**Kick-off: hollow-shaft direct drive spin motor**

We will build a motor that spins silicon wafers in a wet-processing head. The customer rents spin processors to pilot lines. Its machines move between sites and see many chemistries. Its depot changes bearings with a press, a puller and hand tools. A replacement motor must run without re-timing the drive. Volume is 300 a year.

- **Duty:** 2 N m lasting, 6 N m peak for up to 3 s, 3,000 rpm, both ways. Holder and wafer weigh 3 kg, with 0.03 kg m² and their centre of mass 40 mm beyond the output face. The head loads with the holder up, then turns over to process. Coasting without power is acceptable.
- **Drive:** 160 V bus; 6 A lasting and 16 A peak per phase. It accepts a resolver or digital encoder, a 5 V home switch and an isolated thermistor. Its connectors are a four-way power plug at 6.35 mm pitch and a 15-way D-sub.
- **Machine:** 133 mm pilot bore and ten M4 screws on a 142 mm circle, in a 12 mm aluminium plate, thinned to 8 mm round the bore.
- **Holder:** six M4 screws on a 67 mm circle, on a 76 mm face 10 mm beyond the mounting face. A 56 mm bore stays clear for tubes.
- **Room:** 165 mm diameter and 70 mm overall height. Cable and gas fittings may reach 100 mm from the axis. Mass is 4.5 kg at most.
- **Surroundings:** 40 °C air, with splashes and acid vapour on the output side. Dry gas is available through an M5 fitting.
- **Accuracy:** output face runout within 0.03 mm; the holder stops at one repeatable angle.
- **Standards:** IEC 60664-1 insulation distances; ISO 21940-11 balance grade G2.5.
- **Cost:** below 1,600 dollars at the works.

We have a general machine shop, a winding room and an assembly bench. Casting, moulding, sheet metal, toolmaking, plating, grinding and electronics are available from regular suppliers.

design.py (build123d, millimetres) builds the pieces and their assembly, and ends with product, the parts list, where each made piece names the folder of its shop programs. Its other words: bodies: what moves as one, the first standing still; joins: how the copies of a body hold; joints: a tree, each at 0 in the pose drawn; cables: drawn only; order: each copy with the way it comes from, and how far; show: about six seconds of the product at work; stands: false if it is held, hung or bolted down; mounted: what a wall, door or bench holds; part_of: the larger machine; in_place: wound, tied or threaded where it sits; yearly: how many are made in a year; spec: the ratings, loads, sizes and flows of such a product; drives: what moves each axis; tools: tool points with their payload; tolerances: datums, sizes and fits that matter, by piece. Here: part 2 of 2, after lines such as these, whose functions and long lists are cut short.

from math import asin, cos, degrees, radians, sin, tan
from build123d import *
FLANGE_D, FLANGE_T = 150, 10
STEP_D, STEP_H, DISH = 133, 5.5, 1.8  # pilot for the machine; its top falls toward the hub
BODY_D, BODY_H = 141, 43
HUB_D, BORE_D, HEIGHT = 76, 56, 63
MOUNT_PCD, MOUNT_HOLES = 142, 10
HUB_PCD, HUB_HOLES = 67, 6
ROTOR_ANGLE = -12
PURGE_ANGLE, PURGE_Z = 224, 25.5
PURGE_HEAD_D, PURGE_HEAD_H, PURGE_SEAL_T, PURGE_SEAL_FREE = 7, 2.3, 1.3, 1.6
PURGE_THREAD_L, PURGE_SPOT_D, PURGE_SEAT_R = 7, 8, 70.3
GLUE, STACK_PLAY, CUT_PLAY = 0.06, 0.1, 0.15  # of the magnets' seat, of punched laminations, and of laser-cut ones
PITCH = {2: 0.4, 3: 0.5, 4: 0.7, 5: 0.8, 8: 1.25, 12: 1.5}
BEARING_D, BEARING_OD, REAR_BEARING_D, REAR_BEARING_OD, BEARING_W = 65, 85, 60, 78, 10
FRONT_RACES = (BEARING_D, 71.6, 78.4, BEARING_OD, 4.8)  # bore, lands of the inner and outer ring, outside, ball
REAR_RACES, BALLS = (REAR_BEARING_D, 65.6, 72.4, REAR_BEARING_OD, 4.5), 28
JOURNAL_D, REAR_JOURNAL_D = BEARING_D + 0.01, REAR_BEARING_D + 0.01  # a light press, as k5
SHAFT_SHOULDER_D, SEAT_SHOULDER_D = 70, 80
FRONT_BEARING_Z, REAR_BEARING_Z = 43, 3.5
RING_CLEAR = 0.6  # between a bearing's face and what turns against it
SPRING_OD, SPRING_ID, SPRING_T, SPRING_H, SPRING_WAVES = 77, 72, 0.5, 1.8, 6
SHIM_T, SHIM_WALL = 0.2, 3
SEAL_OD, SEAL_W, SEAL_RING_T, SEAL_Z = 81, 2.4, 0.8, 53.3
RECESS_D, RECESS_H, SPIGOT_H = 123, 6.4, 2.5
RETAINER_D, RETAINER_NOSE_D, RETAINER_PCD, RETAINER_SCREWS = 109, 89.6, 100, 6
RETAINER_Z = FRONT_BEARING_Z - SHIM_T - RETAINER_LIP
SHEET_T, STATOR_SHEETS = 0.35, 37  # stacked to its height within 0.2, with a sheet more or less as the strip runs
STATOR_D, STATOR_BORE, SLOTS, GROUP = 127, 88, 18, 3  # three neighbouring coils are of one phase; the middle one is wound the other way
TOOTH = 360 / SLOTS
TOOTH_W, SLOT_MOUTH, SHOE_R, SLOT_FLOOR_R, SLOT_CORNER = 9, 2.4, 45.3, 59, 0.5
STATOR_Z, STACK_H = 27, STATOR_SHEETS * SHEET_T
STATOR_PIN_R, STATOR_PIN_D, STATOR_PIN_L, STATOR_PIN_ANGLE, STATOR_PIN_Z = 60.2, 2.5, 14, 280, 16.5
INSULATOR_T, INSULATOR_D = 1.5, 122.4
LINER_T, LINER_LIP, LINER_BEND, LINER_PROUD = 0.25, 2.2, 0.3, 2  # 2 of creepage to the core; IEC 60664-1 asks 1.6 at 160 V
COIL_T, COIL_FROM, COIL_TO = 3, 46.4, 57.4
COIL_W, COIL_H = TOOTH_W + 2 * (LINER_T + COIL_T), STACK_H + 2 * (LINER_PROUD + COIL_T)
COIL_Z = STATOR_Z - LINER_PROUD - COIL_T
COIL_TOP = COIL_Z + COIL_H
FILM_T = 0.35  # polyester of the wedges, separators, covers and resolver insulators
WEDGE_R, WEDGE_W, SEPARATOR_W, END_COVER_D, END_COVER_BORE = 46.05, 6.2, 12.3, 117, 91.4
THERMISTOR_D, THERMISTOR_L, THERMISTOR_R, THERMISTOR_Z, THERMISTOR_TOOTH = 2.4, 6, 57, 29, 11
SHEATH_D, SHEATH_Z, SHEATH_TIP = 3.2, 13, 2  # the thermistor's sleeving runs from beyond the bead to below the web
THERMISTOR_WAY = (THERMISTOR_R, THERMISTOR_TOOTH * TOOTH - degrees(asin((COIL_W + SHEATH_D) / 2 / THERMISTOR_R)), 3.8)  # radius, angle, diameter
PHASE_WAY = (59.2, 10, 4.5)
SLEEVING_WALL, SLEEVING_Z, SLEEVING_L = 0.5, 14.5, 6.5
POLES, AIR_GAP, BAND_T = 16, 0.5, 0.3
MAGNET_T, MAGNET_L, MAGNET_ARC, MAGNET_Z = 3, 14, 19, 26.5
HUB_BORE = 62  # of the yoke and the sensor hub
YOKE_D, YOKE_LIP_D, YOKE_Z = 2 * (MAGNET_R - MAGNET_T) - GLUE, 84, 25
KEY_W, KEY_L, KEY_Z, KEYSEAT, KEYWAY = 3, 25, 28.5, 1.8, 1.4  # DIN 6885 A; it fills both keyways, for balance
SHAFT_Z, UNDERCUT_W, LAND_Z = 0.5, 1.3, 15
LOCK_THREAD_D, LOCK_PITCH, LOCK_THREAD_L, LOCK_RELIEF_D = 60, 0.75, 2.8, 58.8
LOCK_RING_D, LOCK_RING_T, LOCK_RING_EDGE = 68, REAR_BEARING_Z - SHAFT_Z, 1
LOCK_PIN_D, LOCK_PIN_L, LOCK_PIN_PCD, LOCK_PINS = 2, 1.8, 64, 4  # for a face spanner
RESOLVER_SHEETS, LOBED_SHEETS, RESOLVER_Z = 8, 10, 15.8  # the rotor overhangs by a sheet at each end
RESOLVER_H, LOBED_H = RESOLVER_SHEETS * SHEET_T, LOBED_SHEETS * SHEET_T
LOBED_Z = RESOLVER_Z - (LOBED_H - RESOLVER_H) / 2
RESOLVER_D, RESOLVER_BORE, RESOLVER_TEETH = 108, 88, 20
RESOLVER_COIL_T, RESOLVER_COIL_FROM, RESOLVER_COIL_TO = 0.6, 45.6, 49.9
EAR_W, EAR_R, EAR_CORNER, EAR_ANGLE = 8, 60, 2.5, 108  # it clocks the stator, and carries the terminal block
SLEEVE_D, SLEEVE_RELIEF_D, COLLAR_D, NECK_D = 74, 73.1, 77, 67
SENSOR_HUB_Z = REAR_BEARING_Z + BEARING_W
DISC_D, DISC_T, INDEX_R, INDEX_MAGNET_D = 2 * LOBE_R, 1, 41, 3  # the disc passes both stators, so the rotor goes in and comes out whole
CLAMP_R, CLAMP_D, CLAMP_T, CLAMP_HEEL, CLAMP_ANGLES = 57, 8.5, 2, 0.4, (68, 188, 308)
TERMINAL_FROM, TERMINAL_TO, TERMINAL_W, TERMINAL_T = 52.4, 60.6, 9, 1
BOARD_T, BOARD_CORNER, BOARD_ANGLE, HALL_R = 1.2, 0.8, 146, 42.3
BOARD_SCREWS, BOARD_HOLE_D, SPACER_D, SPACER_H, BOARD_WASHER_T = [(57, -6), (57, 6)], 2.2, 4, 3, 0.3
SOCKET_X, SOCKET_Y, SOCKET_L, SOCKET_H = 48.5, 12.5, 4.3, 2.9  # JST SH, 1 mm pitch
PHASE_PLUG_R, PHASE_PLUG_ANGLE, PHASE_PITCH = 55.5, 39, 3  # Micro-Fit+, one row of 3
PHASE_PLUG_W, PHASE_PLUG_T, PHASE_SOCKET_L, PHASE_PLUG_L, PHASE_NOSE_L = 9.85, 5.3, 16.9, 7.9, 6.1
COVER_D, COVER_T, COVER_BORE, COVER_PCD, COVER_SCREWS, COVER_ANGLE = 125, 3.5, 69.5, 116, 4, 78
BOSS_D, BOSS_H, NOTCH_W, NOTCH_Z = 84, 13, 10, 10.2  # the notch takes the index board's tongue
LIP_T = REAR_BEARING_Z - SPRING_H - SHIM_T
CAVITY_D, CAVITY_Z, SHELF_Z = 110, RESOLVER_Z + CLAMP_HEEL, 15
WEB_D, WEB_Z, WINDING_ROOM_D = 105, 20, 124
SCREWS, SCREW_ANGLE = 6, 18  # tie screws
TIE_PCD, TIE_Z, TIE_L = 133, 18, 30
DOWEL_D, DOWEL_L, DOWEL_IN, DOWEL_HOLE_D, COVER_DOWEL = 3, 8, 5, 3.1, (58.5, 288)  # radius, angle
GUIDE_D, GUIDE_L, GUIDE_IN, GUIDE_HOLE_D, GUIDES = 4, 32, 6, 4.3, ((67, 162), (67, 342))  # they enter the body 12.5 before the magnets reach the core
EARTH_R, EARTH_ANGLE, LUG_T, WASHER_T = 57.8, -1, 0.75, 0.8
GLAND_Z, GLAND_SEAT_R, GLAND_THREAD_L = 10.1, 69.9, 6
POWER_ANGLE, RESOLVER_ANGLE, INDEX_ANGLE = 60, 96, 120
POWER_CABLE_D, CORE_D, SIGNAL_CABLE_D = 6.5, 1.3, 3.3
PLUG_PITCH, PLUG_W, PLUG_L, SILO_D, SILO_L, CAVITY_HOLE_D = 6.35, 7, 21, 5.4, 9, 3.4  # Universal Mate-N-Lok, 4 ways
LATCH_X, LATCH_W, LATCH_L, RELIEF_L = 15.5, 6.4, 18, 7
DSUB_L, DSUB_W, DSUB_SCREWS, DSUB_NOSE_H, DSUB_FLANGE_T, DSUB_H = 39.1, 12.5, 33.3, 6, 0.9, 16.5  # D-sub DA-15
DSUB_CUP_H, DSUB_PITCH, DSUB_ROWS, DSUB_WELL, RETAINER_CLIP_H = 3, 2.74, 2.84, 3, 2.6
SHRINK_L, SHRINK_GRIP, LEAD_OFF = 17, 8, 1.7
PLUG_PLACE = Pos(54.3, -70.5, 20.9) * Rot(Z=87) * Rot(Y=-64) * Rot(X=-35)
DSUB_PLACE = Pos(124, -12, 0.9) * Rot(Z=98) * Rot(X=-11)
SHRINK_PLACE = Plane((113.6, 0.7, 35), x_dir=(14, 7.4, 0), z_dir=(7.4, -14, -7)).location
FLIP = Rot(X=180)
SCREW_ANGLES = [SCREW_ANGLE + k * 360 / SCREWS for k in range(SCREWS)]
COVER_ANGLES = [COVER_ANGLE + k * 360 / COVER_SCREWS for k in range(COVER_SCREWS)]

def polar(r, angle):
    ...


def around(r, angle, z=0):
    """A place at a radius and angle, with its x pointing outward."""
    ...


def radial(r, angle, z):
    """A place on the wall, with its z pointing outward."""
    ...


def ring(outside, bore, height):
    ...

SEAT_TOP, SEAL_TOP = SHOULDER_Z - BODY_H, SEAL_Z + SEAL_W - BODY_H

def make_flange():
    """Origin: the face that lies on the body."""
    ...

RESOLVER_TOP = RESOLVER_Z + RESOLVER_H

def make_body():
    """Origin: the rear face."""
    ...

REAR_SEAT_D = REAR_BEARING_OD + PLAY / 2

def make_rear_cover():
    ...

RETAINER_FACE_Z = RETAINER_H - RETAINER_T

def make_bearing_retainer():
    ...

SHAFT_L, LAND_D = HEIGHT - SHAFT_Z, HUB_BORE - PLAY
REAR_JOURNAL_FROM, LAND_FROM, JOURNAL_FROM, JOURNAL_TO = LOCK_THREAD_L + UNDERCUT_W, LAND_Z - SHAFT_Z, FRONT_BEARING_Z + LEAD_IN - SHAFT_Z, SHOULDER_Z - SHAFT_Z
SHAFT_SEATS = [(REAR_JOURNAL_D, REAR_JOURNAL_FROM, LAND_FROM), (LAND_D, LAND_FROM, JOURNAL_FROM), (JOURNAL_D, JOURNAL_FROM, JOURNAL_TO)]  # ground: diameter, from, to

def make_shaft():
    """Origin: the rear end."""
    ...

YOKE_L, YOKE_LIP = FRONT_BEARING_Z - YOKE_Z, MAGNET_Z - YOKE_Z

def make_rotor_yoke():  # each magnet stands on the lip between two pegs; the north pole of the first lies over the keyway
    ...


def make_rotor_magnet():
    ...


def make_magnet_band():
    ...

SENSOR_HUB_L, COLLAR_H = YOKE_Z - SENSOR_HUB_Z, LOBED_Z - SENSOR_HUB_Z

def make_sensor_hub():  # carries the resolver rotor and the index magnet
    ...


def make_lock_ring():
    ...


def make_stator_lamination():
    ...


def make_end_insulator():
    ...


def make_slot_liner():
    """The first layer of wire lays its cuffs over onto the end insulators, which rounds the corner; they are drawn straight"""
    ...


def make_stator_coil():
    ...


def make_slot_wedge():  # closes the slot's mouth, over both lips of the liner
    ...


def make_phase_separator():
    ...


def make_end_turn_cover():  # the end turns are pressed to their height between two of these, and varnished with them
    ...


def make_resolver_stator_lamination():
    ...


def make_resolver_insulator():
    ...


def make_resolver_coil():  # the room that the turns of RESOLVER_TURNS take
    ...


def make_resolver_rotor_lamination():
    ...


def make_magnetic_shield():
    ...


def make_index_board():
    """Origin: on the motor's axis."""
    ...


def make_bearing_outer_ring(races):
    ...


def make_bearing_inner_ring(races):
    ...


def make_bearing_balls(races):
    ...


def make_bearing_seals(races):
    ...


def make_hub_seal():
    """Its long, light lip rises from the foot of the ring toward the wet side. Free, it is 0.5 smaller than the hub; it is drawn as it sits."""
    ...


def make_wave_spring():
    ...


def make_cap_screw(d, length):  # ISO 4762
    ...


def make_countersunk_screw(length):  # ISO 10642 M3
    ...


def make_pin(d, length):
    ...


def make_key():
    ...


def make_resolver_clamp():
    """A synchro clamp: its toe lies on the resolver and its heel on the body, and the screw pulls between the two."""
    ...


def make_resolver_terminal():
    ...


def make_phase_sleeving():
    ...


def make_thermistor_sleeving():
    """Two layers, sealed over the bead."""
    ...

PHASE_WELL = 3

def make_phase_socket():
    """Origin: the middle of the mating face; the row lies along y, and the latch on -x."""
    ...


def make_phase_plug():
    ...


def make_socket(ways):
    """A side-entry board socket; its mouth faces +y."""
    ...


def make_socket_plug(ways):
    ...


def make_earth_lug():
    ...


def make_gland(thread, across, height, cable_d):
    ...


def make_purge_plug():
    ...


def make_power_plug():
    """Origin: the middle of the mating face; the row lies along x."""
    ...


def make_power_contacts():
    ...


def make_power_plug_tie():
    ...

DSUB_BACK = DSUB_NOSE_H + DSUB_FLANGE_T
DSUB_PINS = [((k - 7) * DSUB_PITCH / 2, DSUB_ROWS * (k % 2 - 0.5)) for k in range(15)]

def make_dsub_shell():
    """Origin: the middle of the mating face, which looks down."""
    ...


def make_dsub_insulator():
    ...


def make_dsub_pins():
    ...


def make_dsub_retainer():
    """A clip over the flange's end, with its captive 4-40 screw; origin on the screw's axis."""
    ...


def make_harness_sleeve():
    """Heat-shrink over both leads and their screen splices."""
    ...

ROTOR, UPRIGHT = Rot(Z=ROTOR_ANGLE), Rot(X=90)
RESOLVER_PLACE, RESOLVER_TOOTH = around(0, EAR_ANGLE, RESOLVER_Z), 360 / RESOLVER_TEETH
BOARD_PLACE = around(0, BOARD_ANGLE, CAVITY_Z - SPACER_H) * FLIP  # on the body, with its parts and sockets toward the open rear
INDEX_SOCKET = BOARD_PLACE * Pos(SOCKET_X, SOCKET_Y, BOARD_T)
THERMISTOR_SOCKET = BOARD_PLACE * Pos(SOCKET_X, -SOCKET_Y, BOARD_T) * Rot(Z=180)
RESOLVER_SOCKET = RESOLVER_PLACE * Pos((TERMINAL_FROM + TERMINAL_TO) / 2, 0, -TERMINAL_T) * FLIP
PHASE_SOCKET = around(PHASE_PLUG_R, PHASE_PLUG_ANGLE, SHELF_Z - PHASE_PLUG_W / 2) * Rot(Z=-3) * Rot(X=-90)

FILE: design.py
EARTH_PLACE = around(EARTH_R, EARTH_ANGLE, SHELF_Z) * Rot(Z=125) * FLIP

if __name__ == "__main__":
    stator_sheet, insulator, liner, stator_coil = make_stator_lamination(), make_end_insulator(), make_slot_liner(), make_stator_coil()
    wedge, separator, end_cover = make_slot_wedge(), make_phase_separator(), make_end_turn_cover()
    resolver_sheet, resolver_insulator, resolver_coil, lobed_sheet = make_resolver_stator_lamination(), make_resolver_insulator(), make_resolver_coil(), make_resolver_rotor_lamination()
    magnet, clamp, guide_pin, spacer = make_rotor_magnet(), make_resolver_clamp(), make_pin(GUIDE_D, GUIDE_L), ring(SPACER_D, BOARD_HOLE_D, SPACER_H)
    cover_screw, retainer_screw = make_countersunk_screw(8), make_countersunk_screw(6)
    tie_screw, clamp_screw, board_screw = make_cap_screw(3, TIE_L), make_cap_screw(3, 6), make_cap_screw(2, 8)
    signal_gland, dsub_retainer, board_washer = make_gland(8, 11, 15, SIGNAL_CABLE_D), make_dsub_retainer(), ring(5, BOARD_HOLE_D, BOARD_WASHER_T)
    assembly = Compound(children=[
        Location() * make_body(),  # Body-1
        Pos(Z=BODY_H) * make_flange(),  # Flange-1
        Location() * make_rear_cover(),  # Rear cover-1
        ROTOR * Pos(Z=SHAFT_Z) * make_shaft(),  # Shaft-1
        Pos(Z=SEAL_Z) * make_hub_seal(),  # Hub seal-1
        Pos(Z=RETAINER_Z) * make_bearing_retainer(),  # Bearing retainer-1
        Pos(Z=FRONT_BEARING_Z) * make_bearing_outer_ring(FRONT_RACES),  # Bearing outer ring-1
        Pos(Z=FRONT_BEARING_Z) * make_bearing_inner_ring(FRONT_RACES),  # Bearing inner ring-1
        Pos(Z=FRONT_BEARING_Z) * make_bearing_balls(FRONT_RACES),  # Bearing balls-1
        Pos(Z=FRONT_BEARING_Z) * make_bearing_seals(FRONT_RACES),  # Bearing seals-1
        Pos(Z=FRONT_BEARING_Z - SHIM_T) * ring(BEARING_OD - 1, BEARING_OD - 1 - 2 * SHIM_WALL, SHIM_T),  # Bearing shim-1
        Pos(Z=REAR_BEARING_Z) * make_bearing_outer_ring(REAR_RACES),  # Rear bearing outer ring-1
        Pos(Z=REAR_BEARING_Z) * make_bearing_inner_ring(REAR_RACES),  # Rear bearing inner ring-1
        Pos(Z=REAR_BEARING_Z) * make_bearing_balls(REAR_RACES),  # Rear bearing balls-1
        Pos(Z=REAR_BEARING_Z) * make_bearing_seals(REAR_RACES),  # Rear bearing seals-1
        Pos(Z=LIP_T) * ring(SPRING_OD, SPRING_OD - 2 * SHIM_WALL, SHIM_T),  # Spring shim-1
        Pos(Z=LIP_T + SHIM_T) * make_wave_spring(),  # Wave spring-1
        ROTOR * Pos(Z=YOKE_Z) * make_rotor_yoke(),  # Rotor yoke-1
        *[ROTOR * around(0, k * 360 / POLES - MAGNET_ARC / 2, MAGNET_Z) * magnet for k in range(POLES)],  # Rotor magnet
        Pos(Z=MAGNET_Z) * make_magnet_band(),  # Magnet band-1
        ROTOR * radial(HUB_BORE / 2 - KEYSEAT, 0, KEY_Z) * make_key(),  # Key-1
        ROTOR * Pos(Z=SENSOR_HUB_Z) * make_sensor_hub(),  # Sensor hub-1
        *[ROTOR * Pos(Z=LOBED_Z + k * SHEET_T) * lobed_sheet for k in range(LOBED_SHEETS)],  # Resolver rotor lamination
        ROTOR * Pos(INDEX_R, 0, SENSOR_HUB_Z + RING_CLEAR) * make_pin(INDEX_MAGNET_D, DISC_T),  # Index magnet-1
        ROTOR * Pos(Z=SHAFT_Z) * make_lock_ring(),  # Lock ring-1
        *[Pos(Z=STATOR_Z + k * SHEET_T) * stator_sheet for k in range(STATOR_SHEETS)],  # Stator lamination
        *[Pos(Z=z) * insulator for z in (STATOR_Z - INSULATOR_T, STATOR_Z + STACK_H)],  # End insulator
        *[around(0, (k + 0.5) * TOOTH, STATOR_Z - LINER_PROUD) * liner for k in range(SLOTS)],  # Slot liner
        *[around(0, k * TOOTH, STATOR_Z + STACK_H / 2) * stator_coil for k in range(SLOTS)],  # Stator coil
        *[around(WEDGE_R, (k + 0.5) * TOOTH, COIL_Z) * Rot(Z=90) * UPRIGHT * wedge for k in range(SLOTS)],  # Slot wedge
        *[around(WEDGE_R + FILM_T + SEPARATOR_W / 2, (k - 0.5) * TOOTH, COIL_Z) * Pos(Y=FILM_T / 2) * UPRIGHT * separator for k in range(0, SLOTS, GROUP)],  # Phase separator
        *[Pos(Z=z) * end_cover for z in (COIL_Z - FILM_T, COIL_TOP)],  # End turn cover
        around(*THERMISTOR_WAY[:2], THERMISTOR_Z) * make_pin(THERMISTOR_D, THERMISTOR_L),  # Thermistor-1
        around(*THERMISTOR_WAY[:2], SHEATH_Z) * make_thermistor_sleeving(),  # Thermistor sleeving-1
        around(*PHASE_WAY[:2], SLEEVING_Z) * make_phase_sleeving(),  # Phase sleeving-1
        PHASE_SOCKET * make_phase_socket(),  # Phase socket-1
        PHASE_SOCKET * make_phase_plug(),  # Phase plug-1
        around(STATOR_PIN_R, STATOR_PIN_ANGLE, STATOR_PIN_Z) * make_pin(STATOR_PIN_D, STATOR_PIN_L),  # Stator pin-1
        Pos(Z=WEB_Z) * make_magnetic_shield(),  # Magnetic shield-1
        *[RESOLVER_PLACE * Pos(Z=k * SHEET_T) * resolver_sheet for k in range(RESOLVER_SHEETS)],  # Resolver stator lamination
        *[RESOLVER_PLACE * Pos(Z=z) * resolver_insulator for z in (-FILM_T, RESOLVER_H)],  # Resolver insulator
        *[RESOLVER_PLACE * around(0, k * RESOLVER_TOOTH, RESOLVER_H / 2) * resolver_coil for k in range(RESOLVER_TEETH)],  # Resolver coil
        RESOLVER_PLACE * Pos(X=TERMINAL_FROM) * make_resolver_terminal(),  # Resolver terminal block-1
        RESOLVER_SOCKET * make_socket(6),  # Resolver socket-1
        RESOLVER_SOCKET * make_socket_plug(6),  # Resolver plug-1
        *[around(CLAMP_R, a, RESOLVER_Z - CLAMP_T) * clamp for a in CLAMP_ANGLES],  # Resolver clamp
        *[around(CLAMP_R, a, RESOLVER_Z - CLAMP_T) * FLIP * clamp_screw for a in CLAMP_ANGLES],  # Clamp screw, thread lock
        BOARD_PLACE * make_index_board(),  # Index board-1
        *[BOARD_PLACE * Pos(x, y, -SPACER_H) * spacer for x, y in BOARD_SCREWS],  # Board spacer
        *[BOARD_PLACE * Pos(x, y, BOARD_T) * board_washer for x, y in BOARD_SCREWS],  # Board washer
        *[BOARD_PLACE * Pos(x, y, BOARD_T + BOARD_WASHER_T) * board_screw for x, y in BOARD_SCREWS],  # Board screw, thread lock
        INDEX_SOCKET * make_socket(5),  # Index socket-1
        INDEX_SOCKET * make_socket_plug(5),  # Index plug-1
        THERMISTOR_SOCKET * make_socket(2),  # Thermistor socket-1
        THERMISTOR_SOCKET * make_socket_plug(2),  # Thermistor plug-1
        *[around(TIE_PCD / 2, a, TIE_Z) * FLIP * tie_screw for a in SCREW_ANGLES],  # Tie screw, thread lock
        *[around(COVER_PCD / 2, a, 0.04) * FLIP * cover_screw for a in COVER_ANGLES],  # Cover screw, thread lock
        *[around(RETAINER_PCD / 2, k * 360 / RETAINER_SCREWS, RETAINER_Z + RETAINER_FACE_Z + 0.04) * FLIP * retainer_screw for k in range(RETAINER_SCREWS)],  # Retainer screw, thread lock
        *[around(*place, BODY_H + GUIDE_IN - GUIDE_L) * guide_pin for place in GUIDES],  # Guide pin
        around(*COVER_DOWEL, COVER_T + DOWEL_IN - DOWEL_L) * make_pin(DOWEL_D, DOWEL_L),  # Dowel-1
        EARTH_PLACE * make_earth_lug(),  # Earth lug-1
        EARTH_PLACE * Pos(Z=LUG_T) * ring(6.2, 3.1, WASHER_T),  # Earth washer-1
        EARTH_PLACE * Pos(Z=LUG_T + WASHER_T) * make_cap_screw(3, 5),  # Earth screw-1
        radial(GLAND_SEAT_R, POWER_ANGLE, GLAND_Z) * make_gland(12, 14, 19, POWER_CABLE_D),  # Power cable gland-1
        *[radial(GLAND_SEAT_R, a, GLAND_Z) * signal_gland for a in (RESOLVER_ANGLE, INDEX_ANGLE)],  # Signal cable gland
        radial(PURGE_SEAT_R, PURGE_ANGLE, PURGE_Z) * ring(PURGE_HEAD_D, 5, PURGE_SEAL_FREE),  # Purge plug seal-1
        radial(PURGE_SEAT_R + PURGE_SEAL_T, PURGE_ANGLE, PURGE_Z) * make_purge_plug(),  # Purge plug-1
        PLUG_PLACE * make_power_plug(),  # Power plug-1
        PLUG_PLACE * make_power_contacts(),  # Power plug contacts-1
        PLUG_PLACE * make_power_plug_tie(),  # Power plug tie-1
        DSUB_PLACE * make_dsub_shell(),  # D-sub plug shell-1
        DSUB_PLACE * make_dsub_insulator(),  # D-sub plug insulator-1
        DSUB_PLACE * make_dsub_pins(),  # D-sub plug pins-1
        *[DSUB_PLACE * Pos(X=side * DSUB_SCREWS / 2) * dsub_retainer for side in (-1, 1)],  # D-sub plug retainer
        SHRINK_PLACE * make_harness_sleeve(),  # Harness sleeve-1
    ])


# ---------------------------------------------------------------- wiring

def at(r, angle, z):
    return Vector(*polar(r, angle), z)


def on(place, x, y, z):
    return (place * Pos(x, y, z)).position


def wire(d, finish, points, start=None, end=None):
    """A cable through points, which leaves and arrives along start and end."""
    points = [Vector(p) for p in points]
    chords = [b - a for a, b in zip(points, points[1:])]
    ways = [start or chords[0], *(a.normalized() * b.length + b.normalized() * a.length for a, b in zip(chords, chords[1:])), end or chords[-1]]
    return {"d": d, "finish": finish, "through": [["frame", [round(v, 2) for v in p], [round(v, 3) for v in Vector(w).normalized()]] for p, w in zip(points, ways)]}


def run(r, start, end, z):
    """Points along an arc round the motor."""
    steps = max(round(abs(end - start) / 15), 1)
    return [at(r, start + (end - start) * k / steps, z) for k in range(steps + 1)]


UP, DOWN = (0, 0, 1), (0, 0, -1)
JACKET_END_R = GLAND_SEAT_R - GLAND_THREAD_L - 3
RESOLVER_CORES = ["brown", "orange", "black", "red", "yellow", "white"]
INDEX_CORES = ["black", "blue", "red", "grey", "purple"]  # ground, index, 5 V, and the thermistor's own pair
PHASE_CORES = ["black", "red", "white"]  # W, U, V
LANE_R, LINK_D = 59.8, 1.3  # the channel outside the end turns, and winding wire in its glass sleeve


def from_gland(angle, side, up):
    return on(around(JACKET_END_R, angle, GLAND_Z), 0, side, up)


def outward(angle):
    return at(1, angle, 0)


def from_lead(core):
    """Where a core leaves its jacket in the sleeve."""
    x, y = polar(0.9, 60 * core)
    return on(SHRINK_PLACE, x + (-LEAD_OFF if core < len(RESOLVER_CORES) else LEAD_OFF), y, SHRINK_GRIP)


def way_of(place, x, y, z):
    return on(place, x, y, z) - place.position


def to_plug(socket, ways, k):
    """Where a core enters a signal plug."""
    return on(socket, k - (ways - 1) / 2, SOCKET_L / 2 + 1.8, SOCKET_H / 2)


def on_coil(tooth, side, z):
    """A place on a coil's outer end."""
    return on(around(COIL_TO, tooth * TOOTH, z), 0, side * TOOTH_W / 2, 0)


def stator_lead(k, tooth, out, across):
    """A lead of the stator's own, brazed on and sleeved before varnishing: from the phase socket up through the web to its coil's rear end turn."""
    r, angle, _ = PHASE_WAY
    way, z, row = 1 if tooth * TOOTH > angle else -1, COIL_Z + 2, (k - 1) * PHASE_PITCH
    socket = [on(PHASE_SOCKET, 0, row, depth - PHASE_SOCKET_L) for depth in (PHASE_WELL, 0)]
    rise = [on(around(r, angle, height), out, across, 0) for height in (SLEEVING_Z, SLEEVING_Z + SLEEVING_L - 0.5)]
    lane = [at(LANE_R, angle + 2.5 * way, z - 0.5)]
    if abs(tooth * TOOTH - angle) > TOOTH:
        lane += [at(LANE_R + out / 2, angle + 5 * way, z), *run(LANE_R + out / 2, angle + 8 * way, tooth * TOOTH - 9 * way, z)]
    return wire(CORE_D, PHASE_CORES[k] + " rubber", [*socket, at(r + out - 0.5, angle + 5 + across, 10.2 - row / 2), *rise, *lane, on_coil(tooth, -way, z)])


def link(start, end, lane):
    """Winding wire in a glass sleeve from one coil's front end turn to another's, laced to the coils that it passes."""
    way, z = 1 if end > start else -1, COIL_TOP - 2.7 + (LINK_D + 0.1) * lane
    foot = COIL_TOP - COIL_T / 2
    leave, arrive = [[on_coil(tooth, 0, foot), at(LANE_R - 0.3, tooth * TOOTH + 2 * turn, foot), at(LANE_R, tooth * TOOTH + 6 * turn, z)] for tooth, turn in ((start, way), (end, -way))]
    return wire(LINK_D, "#e8dfc0 rubber", [*leave, *run(LANE_R, start * TOOTH + 10 * way, end * TOOTH - 10 * way, z), *arrive[::-1]])


LEADS = [
    wire(POWER_CABLE_D, "#c4162e rubber", [from_gland(POWER_ANGLE, 0, 0), at(76, POWER_ANGLE, GLAND_Z), at(89, POWER_ANGLE, GLAND_Z), (55, 86.7, 9.5), (69, 88.5, 8), (83, 79, 6), (88, 62, 4.5), (84.5, 30, 3.6), (83, -2, 3.6), (81.8, -22, 3.8),
                                           (77.5, -38, 5.8), on(PLUG_PLACE, 0, 0, -PLUG_L - RELIEF_L), on(PLUG_PLACE, 0, 0, -PLUG_L)]),
    wire(SIGNAL_CABLE_D, "#d2321c rubber", [from_gland(INDEX_ANGLE, 0, 0), at(76, INDEX_ANGLE, GLAND_Z), at(88, INDEX_ANGLE, GLAND_Z), (-46, 95, 11), (-36, 115, 15), (-17, 127, 23), (-2.5, 130, 34), (12.3, 130, 45.5), (35.3, 125, 52), (60.8, 105, 53),
                                            (85, 75, 47.5), (103.3, 38, 41.2), (110.3, 13, 38.8), on(SHRINK_PLACE, LEAD_OFF, 0, 0), on(SHRINK_PLACE, LEAD_OFF, 0, SHRINK_GRIP)]),
    wire(SIGNAL_CABLE_D, "#d2321c rubber", [from_gland(RESOLVER_ANGLE, 0, 0), at(76, RESOLVER_ANGLE, GLAND_Z), at(88, RESOLVER_ANGLE, GLAND_Z), (0, 106, 11), (25, 115, 14), (60, 108, 20), (86.7, 90, 25), (100, 62, 27.6), (106.5, 30, 33),
                                            (107.5, 11, 37), on(SHRINK_PLACE, -LEAD_OFF, 0, 0), on(SHRINK_PLACE, -LEAD_OFF, 0, SHRINK_GRIP)]),
]
# All wires inside belong to the body: they are plugged, and tacked to it with silicone, before the cover goes on. Nothing turns outside the resolver's bore.
PHASES = [  # the cable's other ends are crimped to the contacts inside the power plug
    *[wire(CORE_D, PHASE_CORES[k] + " rubber", [from_gland(POWER_ANGLE, side, up), at(57 - side / 2, 56.5 + side, GLAND_Z + (up - (k - 1) * PHASE_PITCH) / 2),
                                               *[on(PHASE_SOCKET, 0, (k - 1) * PHASE_PITCH, PHASE_PLUG_L - depth) for depth in (0, PHASE_WELL)]], start=-outward(POWER_ANGLE))
      for k, (side, up) in enumerate(((0, 1.5), (-1.5, 0), (0, -1.5)))],
    wire(CORE_D, "green rubber", [from_gland(POWER_ANGLE, 1.5, 0), at(53, 60.5, GLAND_Z), *run(48.3, 52, 24, GLAND_Z), at(50, 14, 12.5), on(EARTH_PLACE, 9.5, 0, 1.65), on(EARTH_PLACE, 8, 0, 1.65)], start=-outward(POWER_ANGLE)),
    stator_lead(0, -1, 0.8, 0), stator_lead(1, 0, -0.4, -0.7), stator_lead(2, GROUP, -0.4, 0.7),
]
WINDING = [
    *[wire(0.85, "copper", [on(around(COIL_TO - 2, (k + side) * TOOTH, COIL_TOP - COIL_T), 0, (0.5 - side) * COIL_W, 0) for side in (0, 1)]) for k in range(SLOTS) if k % GROUP < GROUP - 1],  # within a group
    link(2, 9, 0), link(5, 12, 1), link(-3, 6, 2),  # to the opposite group of each phase
    link(8, 11, 2), link(11, 14, 2),  # star point
]
RESOLVER_WIRE_R, RESOLVER_COIL_Z = RESOLVER_COIL_TO - 0.5, RESOLVER_Z - FILM_T - RESOLVER_COIL_T
RESOLVER_WINDING = [
    *[wire(0.3, "copper", [at(RESOLVER_WIRE_R, EAR_ANGLE + (k + share) * RESOLVER_TOOTH, RESOLVER_COIL_Z) for share in (0.15, 0.85)]) for k in range(RESOLVER_TEETH - 1)],
    *[wire(0.3, "copper", [at(TERMINAL_FROM, EAR_ANGLE - 4 * k, RESOLVER_COIL_Z), at(RESOLVER_WIRE_R, EAR_ANGLE - 0.85 * k * RESOLVER_TOOTH, RESOLVER_COIL_Z)]) for k in range(2)],
]
FEEDBACK = [
    *[wire(0.7, colour + " rubber", [from_gland(RESOLVER_ANGLE, (k - 2.5) * 0.45, 0.4 * (-1) ** k), to_plug(RESOLVER_SOCKET, 6, k)], start=-outward(RESOLVER_ANGLE), end=way_of(RESOLVER_SOCKET, 0, -1, 0))
      for k, colour in enumerate(RESOLVER_CORES)],
    *[wire(0.7, colour + " rubber", [from_gland(INDEX_ANGLE, (k - 2) * 0.5, 0.4 * (-1) ** k), at(54.5, INDEX_ANGLE + k - 1.5, GLAND_Z), to_plug(INDEX_SOCKET, 5, k)], start=-outward(INDEX_ANGLE), end=way_of(INDEX_SOCKET, 0, -1, 0))
      for k, colour in enumerate(INDEX_CORES)],
    *[wire(0.7, "white rubber", [*[at(THERMISTOR_R + side, THERMISTOR_WAY[1], z) for z in (THERMISTOR_Z, WEB_Z, SHEATH_Z)], at(55.5 + side, 206, 8.5), *run(51 + side, 195, 175, 9),
                                 to_plug(THERMISTOR_SOCKET, 2, 0.5 - side)], start=DOWN, end=way_of(THERMISTOR_SOCKET, 0, -1, 0)) for side in (-0.5, 0.5)],
]
SHRINK_WAY = way_of(SHRINK_PLACE, 0, 0, 1)
PIGTAILS = [
    *[wire(0.7, colour + " rubber", [from_lead(k), on(SHRINK_PLACE, (k % 3 - 1) * 1.2, k // 3 - 1.5, SHRINK_L - 4), on(DSUB_PLACE, *DSUB_PINS[k], DSUB_H), on(DSUB_PLACE, *DSUB_PINS[k], DSUB_H - DSUB_WELL)], start=SHRINK_WAY)
      for k, colour in enumerate(RESOLVER_CORES + INDEX_CORES)],
    # the drain wires of both screens: one lies under the plug's screw, one is left for the host's earth
    wire(1.2, "#2f9a66 rubber", [on(SHRINK_PLACE, -LEAD_OFF, 0, SHRINK_GRIP), on(SHRINK_PLACE, 0, 2, SHRINK_L - 4), (120.5, -19, 24), (116, -24, 17.5), (110.4, -22.8, 10), (108.5, -13, 8.5), (113, -3, 9), on(DSUB_PLACE, DSUB_SCREWS / 2, 5, DSUB_BACK + 1)], start=SHRINK_WAY),
    wire(1.2, "#2f9a66 rubber", [on(SHRINK_PLACE, LEAD_OFF, 0, SHRINK_GRIP), on(SHRINK_PLACE, 1.5, 2, SHRINK_L - 4), (121.5, -20.5, 23.5), (116.5, -27.5, 15), (108, -27.1, 8), (103.5, -20, 8), (105.2, -11.8, 10)], start=SHRINK_WAY),
]


def copies(piece, count):
    return [f"{piece}-{k + 1}" for k in range(count)]


def bonded(stack):
    return [[a, b, "glue"] for a, b in zip(stack, stack[1:])]


def put(names, way, travel):
    return {"put": [names] if isinstance(names, str) else names, "from": list(way), "travel": travel}


def bearing(name):
    return [f"{name} {part}-1" for part in ("outer ring", "inner ring", "balls", "seals")]


def screw_thread(male, d, pitch, start, end):
    return [{"male": male, "d": d, "pitch": pitch, "from": [0, 0, start], "to": [0, 0, end]}]


STATOR_STACK = copies("Stator lamination", STATOR_SHEETS)
RESOLVER_STACK = copies("Resolver stator lamination", RESOLVER_SHEETS)
LOBED_STACK = copies("Resolver rotor lamination", LOBED_SHEETS)
MAGNETS, LINERS, COILS = copies("Rotor magnet", POLES), copies("Slot liner", SLOTS), copies("Stator coil", SLOTS)
WEDGES, SEPARATORS, END_COVERS = copies("Slot wedge", SLOTS), copies("Phase separator", SLOTS // GROUP), copies("End turn cover", 2)
RESOLVER_COILS = copies("Resolver coil", RESOLVER_TEETH)
BEARING = "thin section ball bearing 6813-2RZ, 65 x 85 x 10, sealed, 12.4 kN, 6700 rpm"
REAR_BEARING = "thin section ball bearing 6812-2RZ, 60 x 78 x 10, sealed, 11.9 kN, 7500 rpm"
PHASE_CONNECTOR = "Micro-Fit+ wire-to-wire connector, 3 ways, keyed and latching, crimp contacts, 600 V 13 A lasting"
POWER_PLUG = "Universal Mate-N-Lok plug, 4 ways, with socket contacts and strain relief, 600 V 15 A"
DSUB = "D-sub DA-15 crimp plug with screw retainers, 250 V 5 A"
RESOLVER_CONNECTOR, INDEX_CONNECTOR, THERMISTOR_CONNECTOR = [f"JST SH connector, {ways} ways, keyed, 50 V 1 A" for ways in (6, 5, 2)]
SILICON_STEEL = "electrical steel M270-35A"

product = {
    "name": "Hollow-shaft direct drive spin motor",
    "yearly": 300,
    "part_of": "wafer spin processor",
    "stands": False,
    "mounted": ["Flange-1"],
    "pieces": {
        "Body": {"folder": "body", "material": "aluminium 6061-T6", "finish": "#222326 anodised"},
        "Flange": {"folder": "flange", "material": "stainless steel 304", "finish": "stainless steel"},
        "Rear cover": {"folder": "rear_cover", "material": "aluminium 6061-T6", "finish": "#222326 anodised"},
        "Shaft": {"folder": "shaft", "material": "stainless steel 17-4 PH", "finish": "stainless steel", "threads": screw_thread(True, LOCK_THREAD_D, LOCK_PITCH, 0, LOCK_THREAD_L)},
        "Bearing retainer": {"folder": "bearing_retainer", "material": "stainless steel 303", "finish": "stainless steel"},
        "Rotor yoke": {"folder": "rotor_yoke", "material": "mild steel S235", "finish": "nickel"},
        "Sensor hub": {"folder": "sensor_hub", "material": "aluminium 6061-T6", "finish": "aluminium"},
        "Lock ring": {"folder": "lock_ring", "material": "stainless steel 303", "finish": "stainless steel", "threads": screw_thread(False, LOCK_THREAD_D, LOCK_PITCH, 0, LOCK_RING_T)},
        "Stator lamination": {"folder": "stator_lamination", "material": SILICON_STEEL, "finish": "steel"},
        "End insulator": {"folder": "end_insulator", "material": "PET", "finish": "#e8dfc0 plastic"},
        "Slot liner": {"folder": "slot_liner", "material": "PET", "finish": "#e8dfc0 plastic"},
        "Slot wedge": {"folder": "slot_wedge", "material": "PET", "finish": "#e8dfc0 plastic"},
        "Phase separator": {"folder": "phase_separator", "material": "PET", "finish": "#e8dfc0 plastic"},
        "End turn cover": {"folder": "end_turn_cover", "material": "PET", "finish": "#e8dfc0 plastic"},
        "Resolver insulator": {"folder": "resolver_insulator", "material": "PET", "finish": "#e8dfc0 plastic"},
        "Resolver stator lamination": {"folder": "resolver_stator_lamination", "material": SILICON_STEEL, "finish": "steel"},
        "Resolver rotor lamination": {"folder": "resolver_rotor_lamination", "material": SILICON_STEEL, "finish": "steel"},
        "Magnetic shield": {"folder": "magnetic_shield", "material": "steel DC01", "finish": "zinc steel"},
        "Index board": {"folder": "index_board", "material": "FR4", "finish": "green"},
        # Only wire and tape are bought: coils and band are wound in place, and drawn as solids
        "Stator coil": {"bought": "enamelled copper wire 0.85 mm, class F, 33 turns", "material": "copper", "finish": "copper", "grams": 10.3},
        "Resolver coil": {"bought": "enamelled copper wire 0.1 mm, class F: 27 excitation turns, and up to 52 each for sine and cosine, by tooth", "material": "copper", "finish": "copper", "grams": 0.13},
        "Rotor magnet": {"bought": "neodymium arc magnet N42SH, 14 x 14 x 3, nickel-plated", "material": "neodymium", "finish": "nickel", "grams": 4.3},
        "Magnet band": {"bought": "glass-fibre banding tape with epoxy resin, 14 x 0.3", "material": "glass fibre", "finish": "#c9b872 plastic", "grams": 2.2},
        "Index magnet": {"bought": "MAGNET 3x1"},
        "Thermistor": {"bought": "NTC winding thermistor 10 k, 2.4 x 6, 155 C, with 600 V PTFE leads", "material": "epoxy", "finish": "black plastic", "grams": 0.1},
        "Thermistor sleeving": {"bought": "double polyester shrink sleeve 3.2 x 2.4, 24 long, sealed tip, 150 C, reinforced insulation 4 kV", "material": "PET", "finish": "white plastic", "grams": 0.15},
        "Phase sleeving": {"bought": "silicone sleeving 4.5 x 3.5, cut to 6.5", "material": "silicone", "finish": "white rubber", "grams": 0.05},
        "Phase socket": {"bought": PHASE_CONNECTOR, "material": "PA6 V0", "finish": "black plastic", "grams": 1},
        "Phase plug": {"bought": PHASE_CONNECTOR, "material": "PA6 V0", "finish": "black plastic", "grams": 0.8},
        "Resolver terminal block": {"bought": "bondable solder terminal, 6 pads at 1 mm pitch, 50 V 1 A", "material": "FR4", "finish": "green", "grams": 0.15},
        "Resolver clamp": {"bought": "synchro clamp 8.5 for M3", "material": "stainless steel 303", "finish": "stainless steel", "grams": 0.8},
        "Bearing outer ring": {"bought": BEARING, "material": "bearing steel", "finish": "ground steel", "grams": 60},
        "Bearing inner ring": {"bought": BEARING, "material": "bearing steel", "finish": "ground steel", "grams": 50},
        "Bearing balls": {"bought": BEARING, "material": "bearing steel", "finish": "ground steel", "grams": 15},
        "Bearing seals": {"bought": BEARING, "material": "rubber NBR", "finish": "black rubber", "grams": 3},
        "Rear bearing outer ring": {"bought": REAR_BEARING, "material": "bearing steel", "finish": "ground steel", "grams": 48},
        "Rear bearing inner ring": {"bought": REAR_BEARING, "material": "bearing steel", "finish": "ground steel", "grams": 41},
        "Rear bearing balls": {"bought": REAR_BEARING, "material": "bearing steel", "finish": "ground steel", "grams": 12},
        "Rear bearing seals": {"bought": REAR_BEARING, "material": "rubber NBR", "finish": "black rubber", "grams": 3},
        "Hub seal": {"bought": "PTFE rotary lip seal 76 x 81 x 2.4 with stainless locking ring, springless low-friction lip, polymer-filled for soft shafts, dry to 15 m/s", "material": "PTFE", "finish": "#3a3632 plastic", "grams": 3.5},
        "Wave spring": {"bought": "wave spring washer for bearing 6812, 77 x 72 x 0.5, 6 waves, free height 3.6, 130 N at 1.8", "material": "spring steel", "finish": "bright steel", "grams": 2.3},
        "Bearing shim": {"bought": "shim ring 78 x 84 x 0.2, from a set in steps of 0.02", "material": "spring steel", "finish": "bright steel", "grams": 1.2},
        "Spring shim": {"bought": "shim ring 71 x 77 x 0.2", "material": "spring steel", "finish": "bright steel", "grams": 1.1},
        "Key": {"bought": "parallel key DIN6885 A 3 x 3 x 25, steel C45", "material": "steel C45", "finish": "bright steel", "grams": 1.72},
        "Stator pin": {"bought": "ISO2338 2.5x14"},
        "Guide pin": {"bought": "ISO2338 4x32"},
        "Dowel": {"bought": "ISO2338 3x8"},
        "Tie screw, thread lock": {"bought": "ISO4762 M3x30"},  # 1 N m
        "Cover screw, thread lock": {"bought": "ISO10642 M3x8"},  # 0.8 N m
        "Retainer screw, thread lock": {"bought": "ISO10642 M3x6"},  # 0.6 N m
        "Clamp screw, thread lock": {"bought": "ISO4762 M3x6"},  # 0.2 N m
        "Board screw, thread lock": {"bought": "ISO4762 M2x8"},
        "Earth screw": {"bought": "ISO4762 M3x5"},

        "Earth washer": {"bought": "spring lock washer M3, DIN 127 B, 3.1 x 6.2 x 0.8", "material": "spring steel", "finish": "bright steel", "grams": 0.13},
        "Board washer": {"bought": "ISO7089 M2"},
        "Earth lug": {"bought": "crimp ring terminal M3, bare, 0.5-1.5 mm2", "material": "copper, tinned", "finish": "tin", "grams": 0.42},
        "Board spacer": {"bought": "aluminium round spacer M2 x 3, plain, outside 4", "material": "aluminium", "finish": "plain aluminium", "grams": 0.07},
        "Resolver socket": {"bought": RESOLVER_CONNECTOR, "material": "PA6", "finish": "#efe9d8 plastic", "grams": 0.1},
        "Resolver plug": {"bought": RESOLVER_CONNECTOR, "material": "PA6", "finish": "white plastic", "grams": 0.1},
        "Index socket": {"bought": INDEX_CONNECTOR, "material": "PA6", "finish": "#efe9d8 plastic", "grams": 0.1},
        "Index plug": {"bought": INDEX_CONNECTOR, "material": "PA6", "finish": "white plastic", "grams": 0.1},
        "Thermistor socket": {"bought": THERMISTOR_CONNECTOR, "material": "PA6", "finish": "#efe9d8 plastic", "grams": 0.1},
        "Thermistor plug": {"bought": THERMISTOR_CONNECTOR, "material": "PA6", "finish": "white plastic", "grams": 0.1},
        "Power cable gland": {"bought": "brass cable gland M12 x 1.5, cable 3 to 6.5 mm", "material": "brass", "finish": "nickel", "grams": 15, "threads": screw_thread(True, 12, PITCH[12], 0, -GLAND_THREAD_L)},
        "Signal cable gland": {"bought": "brass cable gland M8 x 1.25, cable 2 to 4 mm", "material": "brass", "finish": "nickel", "grams": 9, "threads": screw_thread(True, 8, PITCH[8], 0, -GLAND_THREAD_L)},
        "Purge plug": {"bought": "screw plug M5 with hexagon socket", "material": "stainless steel 303", "finish": "stainless steel", "grams": 1.5, "threads": screw_thread(True, 5, PITCH[5], 0, -PURGE_THREAD_L)},
        "Purge plug seal": {"bought": "sealing washer 5 x 7 x 1.6, FKM", "material": "rubber FKM", "finish": "black rubber", "grams": 0.05},  # the plug squeezes it to 1.3
        "Power plug": {"bought": POWER_PLUG, "material": "PA6 V0", "finish": "#e4e6ea plastic", "grams": 4},
        "Power plug contacts": {"bought": POWER_PLUG, "material": "brass", "finish": "tin", "grams": 0.8},
        "Power plug tie": {"bought": POWER_PLUG, "material": "PA6", "finish": "black plastic", "grams": 0.2},
        "D-sub plug shell": {"bought": DSUB, "material": "steel", "finish": "#b4b457 zinc steel", "grams": 6},
        "D-sub plug insulator": {"bought": DSUB, "material": "PA6 V0", "finish": "black plastic", "grams": 3},
        "D-sub plug pins": {"bought": DSUB, "material": "brass", "finish": "gold", "grams": 0.5},
        "D-sub plug retainer": {"bought": DSUB, "material": "steel", "finish": "#b9a752 zinc steel", "grams": 1.5},
        "Harness sleeve": {"bought": "heat-shrink sleeve 12 / 6, 17 long", "material": "polyolefin", "finish": "#5c5e66 rubber", "grams": 0.3},
    },
    "bodies": {
        "frame": ["Body-1"],
        "rotor": ["Shaft-1", "Rotor yoke-1", *MAGNETS, "Magnet band-1", "Key-1", "Sensor hub-1", *LOBED_STACK, "Index magnet-1", "Lock ring-1", "Bearing inner ring-1", "Rear bearing inner ring-1"],
    },
    "joins": [
        *bonded(["End insulator-1", *STATOR_STACK, "End insulator-2"]), *bonded(["Resolver insulator-1", *RESOLVER_STACK, "Resolver insulator-2"]), *bonded(["Sensor hub-1", *LOBED_STACK]),
        *[[sheet, "Body-1", "glue"] for sheet in STATOR_STACK],  # epoxy, cured hot: the aluminium shrinks onto the core, and stays tight when it runs warm
        *[[liner, other, "glue"] for liner, coil in zip(LINERS, COILS) for other in (coil, "End insulator-1")],  # this and the next three are impregnating varnish
        *[[coil, cover, "glue"] for coil in COILS for cover in END_COVERS],
        *[[wedge, liner, "glue"] for wedge, liner in zip(WEDGES, LINERS)],
        *[[coil, "Resolver insulator-1", "glue"] for coil in RESOLVER_COILS],
        *[[magnet, other, "glue"] for magnet in MAGNETS for other in ("Rotor yoke-1", "Magnet band-1")],
        ["Thermistor-1", "Thermistor sleeving-1", "crimp"], ["Thermistor sleeving-1", COILS[THERMISTOR_TOOTH], "glue"], ["Phase sleeving-1", "Body-1", "glue"],
        ["Resolver terminal block-1", RESOLVER_STACK[0], "glue"], ["Phase socket-1", "Body-1", "glue"],
        ["Magnetic shield-1", "Body-1", "glue"], ["Index magnet-1", "Sensor hub-1", "glue"],
        *[[pin, "Body-1", "press"] for pin in ("Stator pin-1", "Dowel-1")],
        *[[part, "Flange-1", "press"] for part in ("Hub seal-1", *copies("Guide pin", len(GUIDES)))],
        *[[race, "Shaft-1", "press"] for race in ("Bearing inner ring-1", "Rear bearing inner ring-1")],
        ["Lock ring-1", "Shaft-1", "glue"],  # its thread holds it, at 25 N m; the glue is a thread lock that lets go for service
        ["Index socket-1", "Index board-1", "solder"], ["Thermistor socket-1", "Index board-1", "solder"], ["Resolver socket-1", "Resolver terminal block-1", "solder"],
    ],
    "joints": [{"name": "spin", "type": "hinge", "on": "frame", "moves": "rotor", "at": [0, 0, FRONT_BEARING_Z], "axis": [0, 0, 1]}],
    "drives": [{"joint": "spin", "by": ["Stator lamination-19", "Rotor yoke-1"], "rated": 2, "peak": 6, "speed": 18000, "brake": False}],
    "tools": [{"on": "Shaft-1", "at": [0, 0, HEIGHT], "payload_kg": 3}],
    # Motor rail: outside servo drive, fused and current-limited, 160 V bus, 4.8 A rated and 14 A for 3 s a phase; red cable 4 x AWG 20 (U, V, W, earth) from the power plug to the phase plug.
    # With magnets at 90 C these currents give 2.2 and 6.2 N m in the air gap, of which seal, bearings and iron take about 0.17; at 3000 rpm they need 135 V and 156 V of that bus.
    # Resolver: the drive's resolver input, 2.5 V at 10 kHz, 30 mA; first orange lead, three pairs in one screen from the D-sub to the resolver plug.
    # Index switch: the drive's 5 V, 10 mA, and its home input; three cores of the second orange lead, to the index plug.
    # Thermistor: the drive's isolated temperature input; the other two cores of that lead, which share nothing with the 5 V circuit. Tested at 3 kV against the winding.
    # No brake and no fan. The host machine's stop button cuts the servo drive.
    "cables": LEADS + PHASES + WINDING + RESOLVER_WINDING + FEEDBACK + PIGTAILS,
    "order": [
        {"group": "winding sensor", "steps": [{"put": ["Thermistor sleeving-1"]}, put("Thermistor-1", DOWN, 25)]},
        {"group": "stator", "steps": [
            {"put": ["End insulator-1"]}, *[put(sheet, UP, 20) for sheet in STATOR_STACK], put("End insulator-2", UP, 20), put(LINERS, UP, 20),
            {"put": COILS, "in_place": "wound"}, put(END_COVERS[0], DOWN, 10), put(WEDGES, UP, 25), put(SEPARATORS, UP, 25), put("@winding sensor", DOWN, 20), put(END_COVERS[1], UP, 10)]},
        {"group": "rotor", "steps": [{"put": ["Rotor yoke-1"]}, put(MAGNETS, UP, 20), {"put": ["Magnet band-1"], "in_place": "wound"}]},
        {"group": "sensor rotor", "steps": [{"put": ["Sensor hub-1"]}, put("Index magnet-1", DOWN, 5), *[put(sheet, UP, 15) for sheet in LOBED_STACK]]},
        # Each bearing is pressed on by its inner ring, over its own seat only. The hub enters the seal from behind its lip.
        {"group": "spindle", "steps": [{"put": ["Shaft-1"]}, put(bearing("Bearing"), DOWN, 55)]},
        # The finished head is spun in its own bearings and balanced to G2.5, with epoxy putty at both ends of the gaps between the magnets.
        {"group": "head", "steps": [
            {"put": ["Flange-1"]}, put("Hub seal-1", DOWN, 20), put("@spindle", DOWN, 25), put("Bearing shim-1", DOWN, 45), put("Bearing retainer-1", DOWN, 50),
            put(copies("Retainer screw, thread lock", RETAINER_SCREWS), DOWN, 15), put("Key-1", outward(ROTOR_ANGLE), 10), put("@rotor", DOWN, 45), put("@sensor rotor", DOWN, 30),
            put(bearing("Rear bearing"), DOWN, 20), put("Lock ring-1", DOWN, 10), put(copies("Guide pin", len(GUIDES)), DOWN, 15)]},
        {"group": "resolver", "steps": [
            {"put": ["Resolver insulator-1"]}, *[put(sheet, UP, 10) for sheet in RESOLVER_STACK], put("Resolver insulator-2", UP, 10), put("Resolver terminal block-1", DOWN, 10),
            {"put": RESOLVER_COILS, "in_place": "wound"}, put(["Resolver socket-1", "Resolver plug-1"], DOWN, 10)]},
        {"group": "board", "steps": [{"put": ["Index board-1"]}, put(["Index socket-1", "Index plug-1"], DOWN, 10), put(["Thermistor socket-1", "Thermistor plug-1"], DOWN, 10)]},
        {"group": "cover", "steps": [{"put": ["Rear cover-1"]}, put("Spring shim-1", UP, 15), put("Wave spring-1", UP, 15)]},  # it goes on from below, so these two stay in it
        {"put": ["Body-1"]}, put("Stator pin-1", UP, 30), put("Dowel-1", DOWN, 15), put("Magnetic shield-1", UP, 30), put("Phase sleeving-1", DOWN, 25), put("@stator", UP, 35),
        put("@head", UP, 50), put(copies("Tie screw, thread lock", SCREWS), DOWN, 55),
        put("@resolver", DOWN, 25), put(copies("Resolver clamp", 3), DOWN, 25), put(copies("Clamp screw, thread lock", 3), DOWN, 25),
        put("Power cable gland-1", outward(POWER_ANGLE), 15), put("Earth lug-1", DOWN, 25), put("Earth washer-1", DOWN, 25), put("Earth screw-1", DOWN, 25),
        put(["Phase socket-1", "Phase plug-1"], DOWN, 25),
        put(copies("Board spacer", 2), DOWN, 20), put("@board", DOWN, 20), put(copies("Board washer", 2), DOWN, 20), put(copies("Board screw, thread lock", 2), DOWN, 25),
        put("Signal cable gland-1", outward(RESOLVER_ANGLE), 15), put("Signal cable gland-2", outward(INDEX_ANGLE), 15),
        put("@cover", DOWN, 20), put(copies("Cover screw, thread lock", COVER_SCREWS), DOWN, 15),
        put("Purge plug seal-1", outward(PURGE_ANGLE), 15), put("Purge plug-1", outward(PURGE_ANGLE), 15),
        put(["Power plug-1", "Power plug contacts-1", "Power plug tie-1"], (1, -1, 0), 30), put("Harness sleeve-1", UP, 30),
        put(["D-sub plug shell-1", "D-sub plug insulator-1", "D-sub plug pins-1", *copies("D-sub plug retainer", 2)], (1, 0, 0), 30),
    ],
    "show": [{"move": {"spin": 90}, "seconds": 1}, {"move": {"spin": -90}, "seconds": 1.2}, {"move": {"spin": 1440}, "seconds": 4}],
    "tolerances": {
        "Flange": {"general": "ISO 2768-fH", "datums": [[(STATOR_D + FLANGE_D) / 4, 0, 0], [STATOR_D / 2, 0, -SPIGOT_H / 2]],
                   "features": [{"at": [STATOR_D / 2, 0, -SPIGOT_H / 2], "size": "js6"},
                                {"at": [BEARING_OD / 2, 0, SEAT_TOP - 2], "size": "H6", "position": 0.012, "ra": 0.8},
                                {"at": [(SEAL_OD + BEARING_OD) / 4, 0, SEAT_TOP], "place": 0.025},  # the mounting ledge lies in the same plane, and is held alike
                                {"at": [SEAL_OD / 2, 0, SEAL_TOP - SEAL_W / 2], "size": "H7", "position": 0.02, "ra": 0.8},
                                {"at": [STEP_D / 2, 0, FLANGE_T + STEP_H / 2], "size": "h7", "position": 0.025, "ra": 0.8}]},
        "Body": {"general": "ISO 2768-fH", "datums": [[(STATOR_D + BODY_D) / 4, 0, BODY_H], [STATOR_D / 2, 0, STATOR_Z + STACK_H / 2]],
                 "features": [{"at": [STATOR_D / 2, 0, STATOR_Z + STACK_H / 2], "size": "H6"},
                              {"at": [COVER_D / 2, 0, COVER_T / 2], "size": "H6", "position": 0.02},
                              {"at": [0, -COVER_PCD / 2, COVER_T], "place": 0.03},
                              {"at": [RESOLVER_D / 2, 0, RESOLVER_Z + RESOLVER_H / 2], "size": "H7", "position": 0.03},
                              {"at": [(WEB_D + RESOLVER_D) / 4, 0, RESOLVER_TOP], "place": 0.03}]},
        "Rear cover": {"general": "ISO 2768-fH", "datums": [[COVER_PCD / 2, 0, COVER_T], [COVER_D / 2, 0, COVER_T / 2]],
                       "features": [{"at": [COVER_D / 2, 0, COVER_T / 2], "size": "js6"},
                                    {"at": [REAR_SEAT_D / 2, 0, BOSS_H / 2], "size": "H6", "position": 0.012, "ra": 0.8}]},
        "Shaft": {"general": "ISO 2768-fH", "datums": [[(BEARING_D + SHAFT_SHOULDER_D) / 4, 0, JOURNAL_TO], [-JOURNAL_D / 2, 0, (JOURNAL_FROM + JOURNAL_TO) / 2]],
                  "features": [*[{"at": [-seat_d / 2, 0, (start + end) / 2], "size": "js5", "ra": 0.4, **({} if seat_d == JOURNAL_D else {"position": 0.01})} for seat_d, start, end in SHAFT_SEATS],
                               {"at": [HUB_D / 2, 0, SHAFT_L - 5], "size": "h6", "position": 0.01, "ra": 0.2},
                               {"at": [0, HUB_PCD / 2, SHAFT_L], "place": 0.005, "ra": 0.4},  # the output face runs true within 0.01
                               {"at": [BORE_D / 2, 0, SHAFT_L / 2], "size": "H7", "position": 0.02, "ra": 0.8}]},
        "Rotor yoke": {"general": "ISO 2768-fH", "datums": [[0, SHAFT_SHOULDER_D / 2 - 2, YOKE_L], [-HUB_BORE / 2, 0, YOKE_L / 2]],
                       "features": [{"at": [-HUB_BORE / 2, 0, YOKE_L / 2], "size": "H6"},
                                    {"at": [YOKE_D / 2, 0, YOKE_L / 2], "size": "js7", "position": 0.03},
                                    {"at": [0, SHAFT_SHOULDER_D / 2, 0], "place": 0.015}]},
        "Sensor hub": {"general": "ISO 2768-fH", "datums": [[0, (HUB_BORE + NECK_D) / 4, SENSOR_HUB_L], [-HUB_BORE / 2, 0, SENSOR_HUB_L / 2]],
                       "features": [{"at": [-HUB_BORE / 2, 0, SENSOR_HUB_L / 2], "size": "H6"},
                                    {"at": [0, (SLEEVE_D - CUT_PLAY) / 2, COLLAR_H + LOBED_H / 2], "size": "js7", "position": 0.03},
                                    {"at": [0, (SLEEVE_D + COLLAR_D) / 4, COLLAR_H], "place": 0.03},
                                    {"at": [0, (HUB_BORE + NECK_D) / 4, 0], "place": 0.015}]},
        "Lock ring": {"general": "ISO 2768-fH", "datums": [[0, LOCK_PIN_PCD / 2 - 1, LOCK_RING_T], [LOCK_RING_D / 2, 0, LOCK_RING_T / 3]], "features": []},
    },
    "spec": {"grams": 3900,
             "size": [None, None, HEIGHT], "volts": 160, "watts": 700, "rpm": 3000,
             "mates": [["Shaft-1", f"PCD {HUB_PCD}"], ["Flange-1", f"PCD {MOUNT_PCD}"]], "loads": [{"joint": "spin", "newton_metres": 6}]},
}
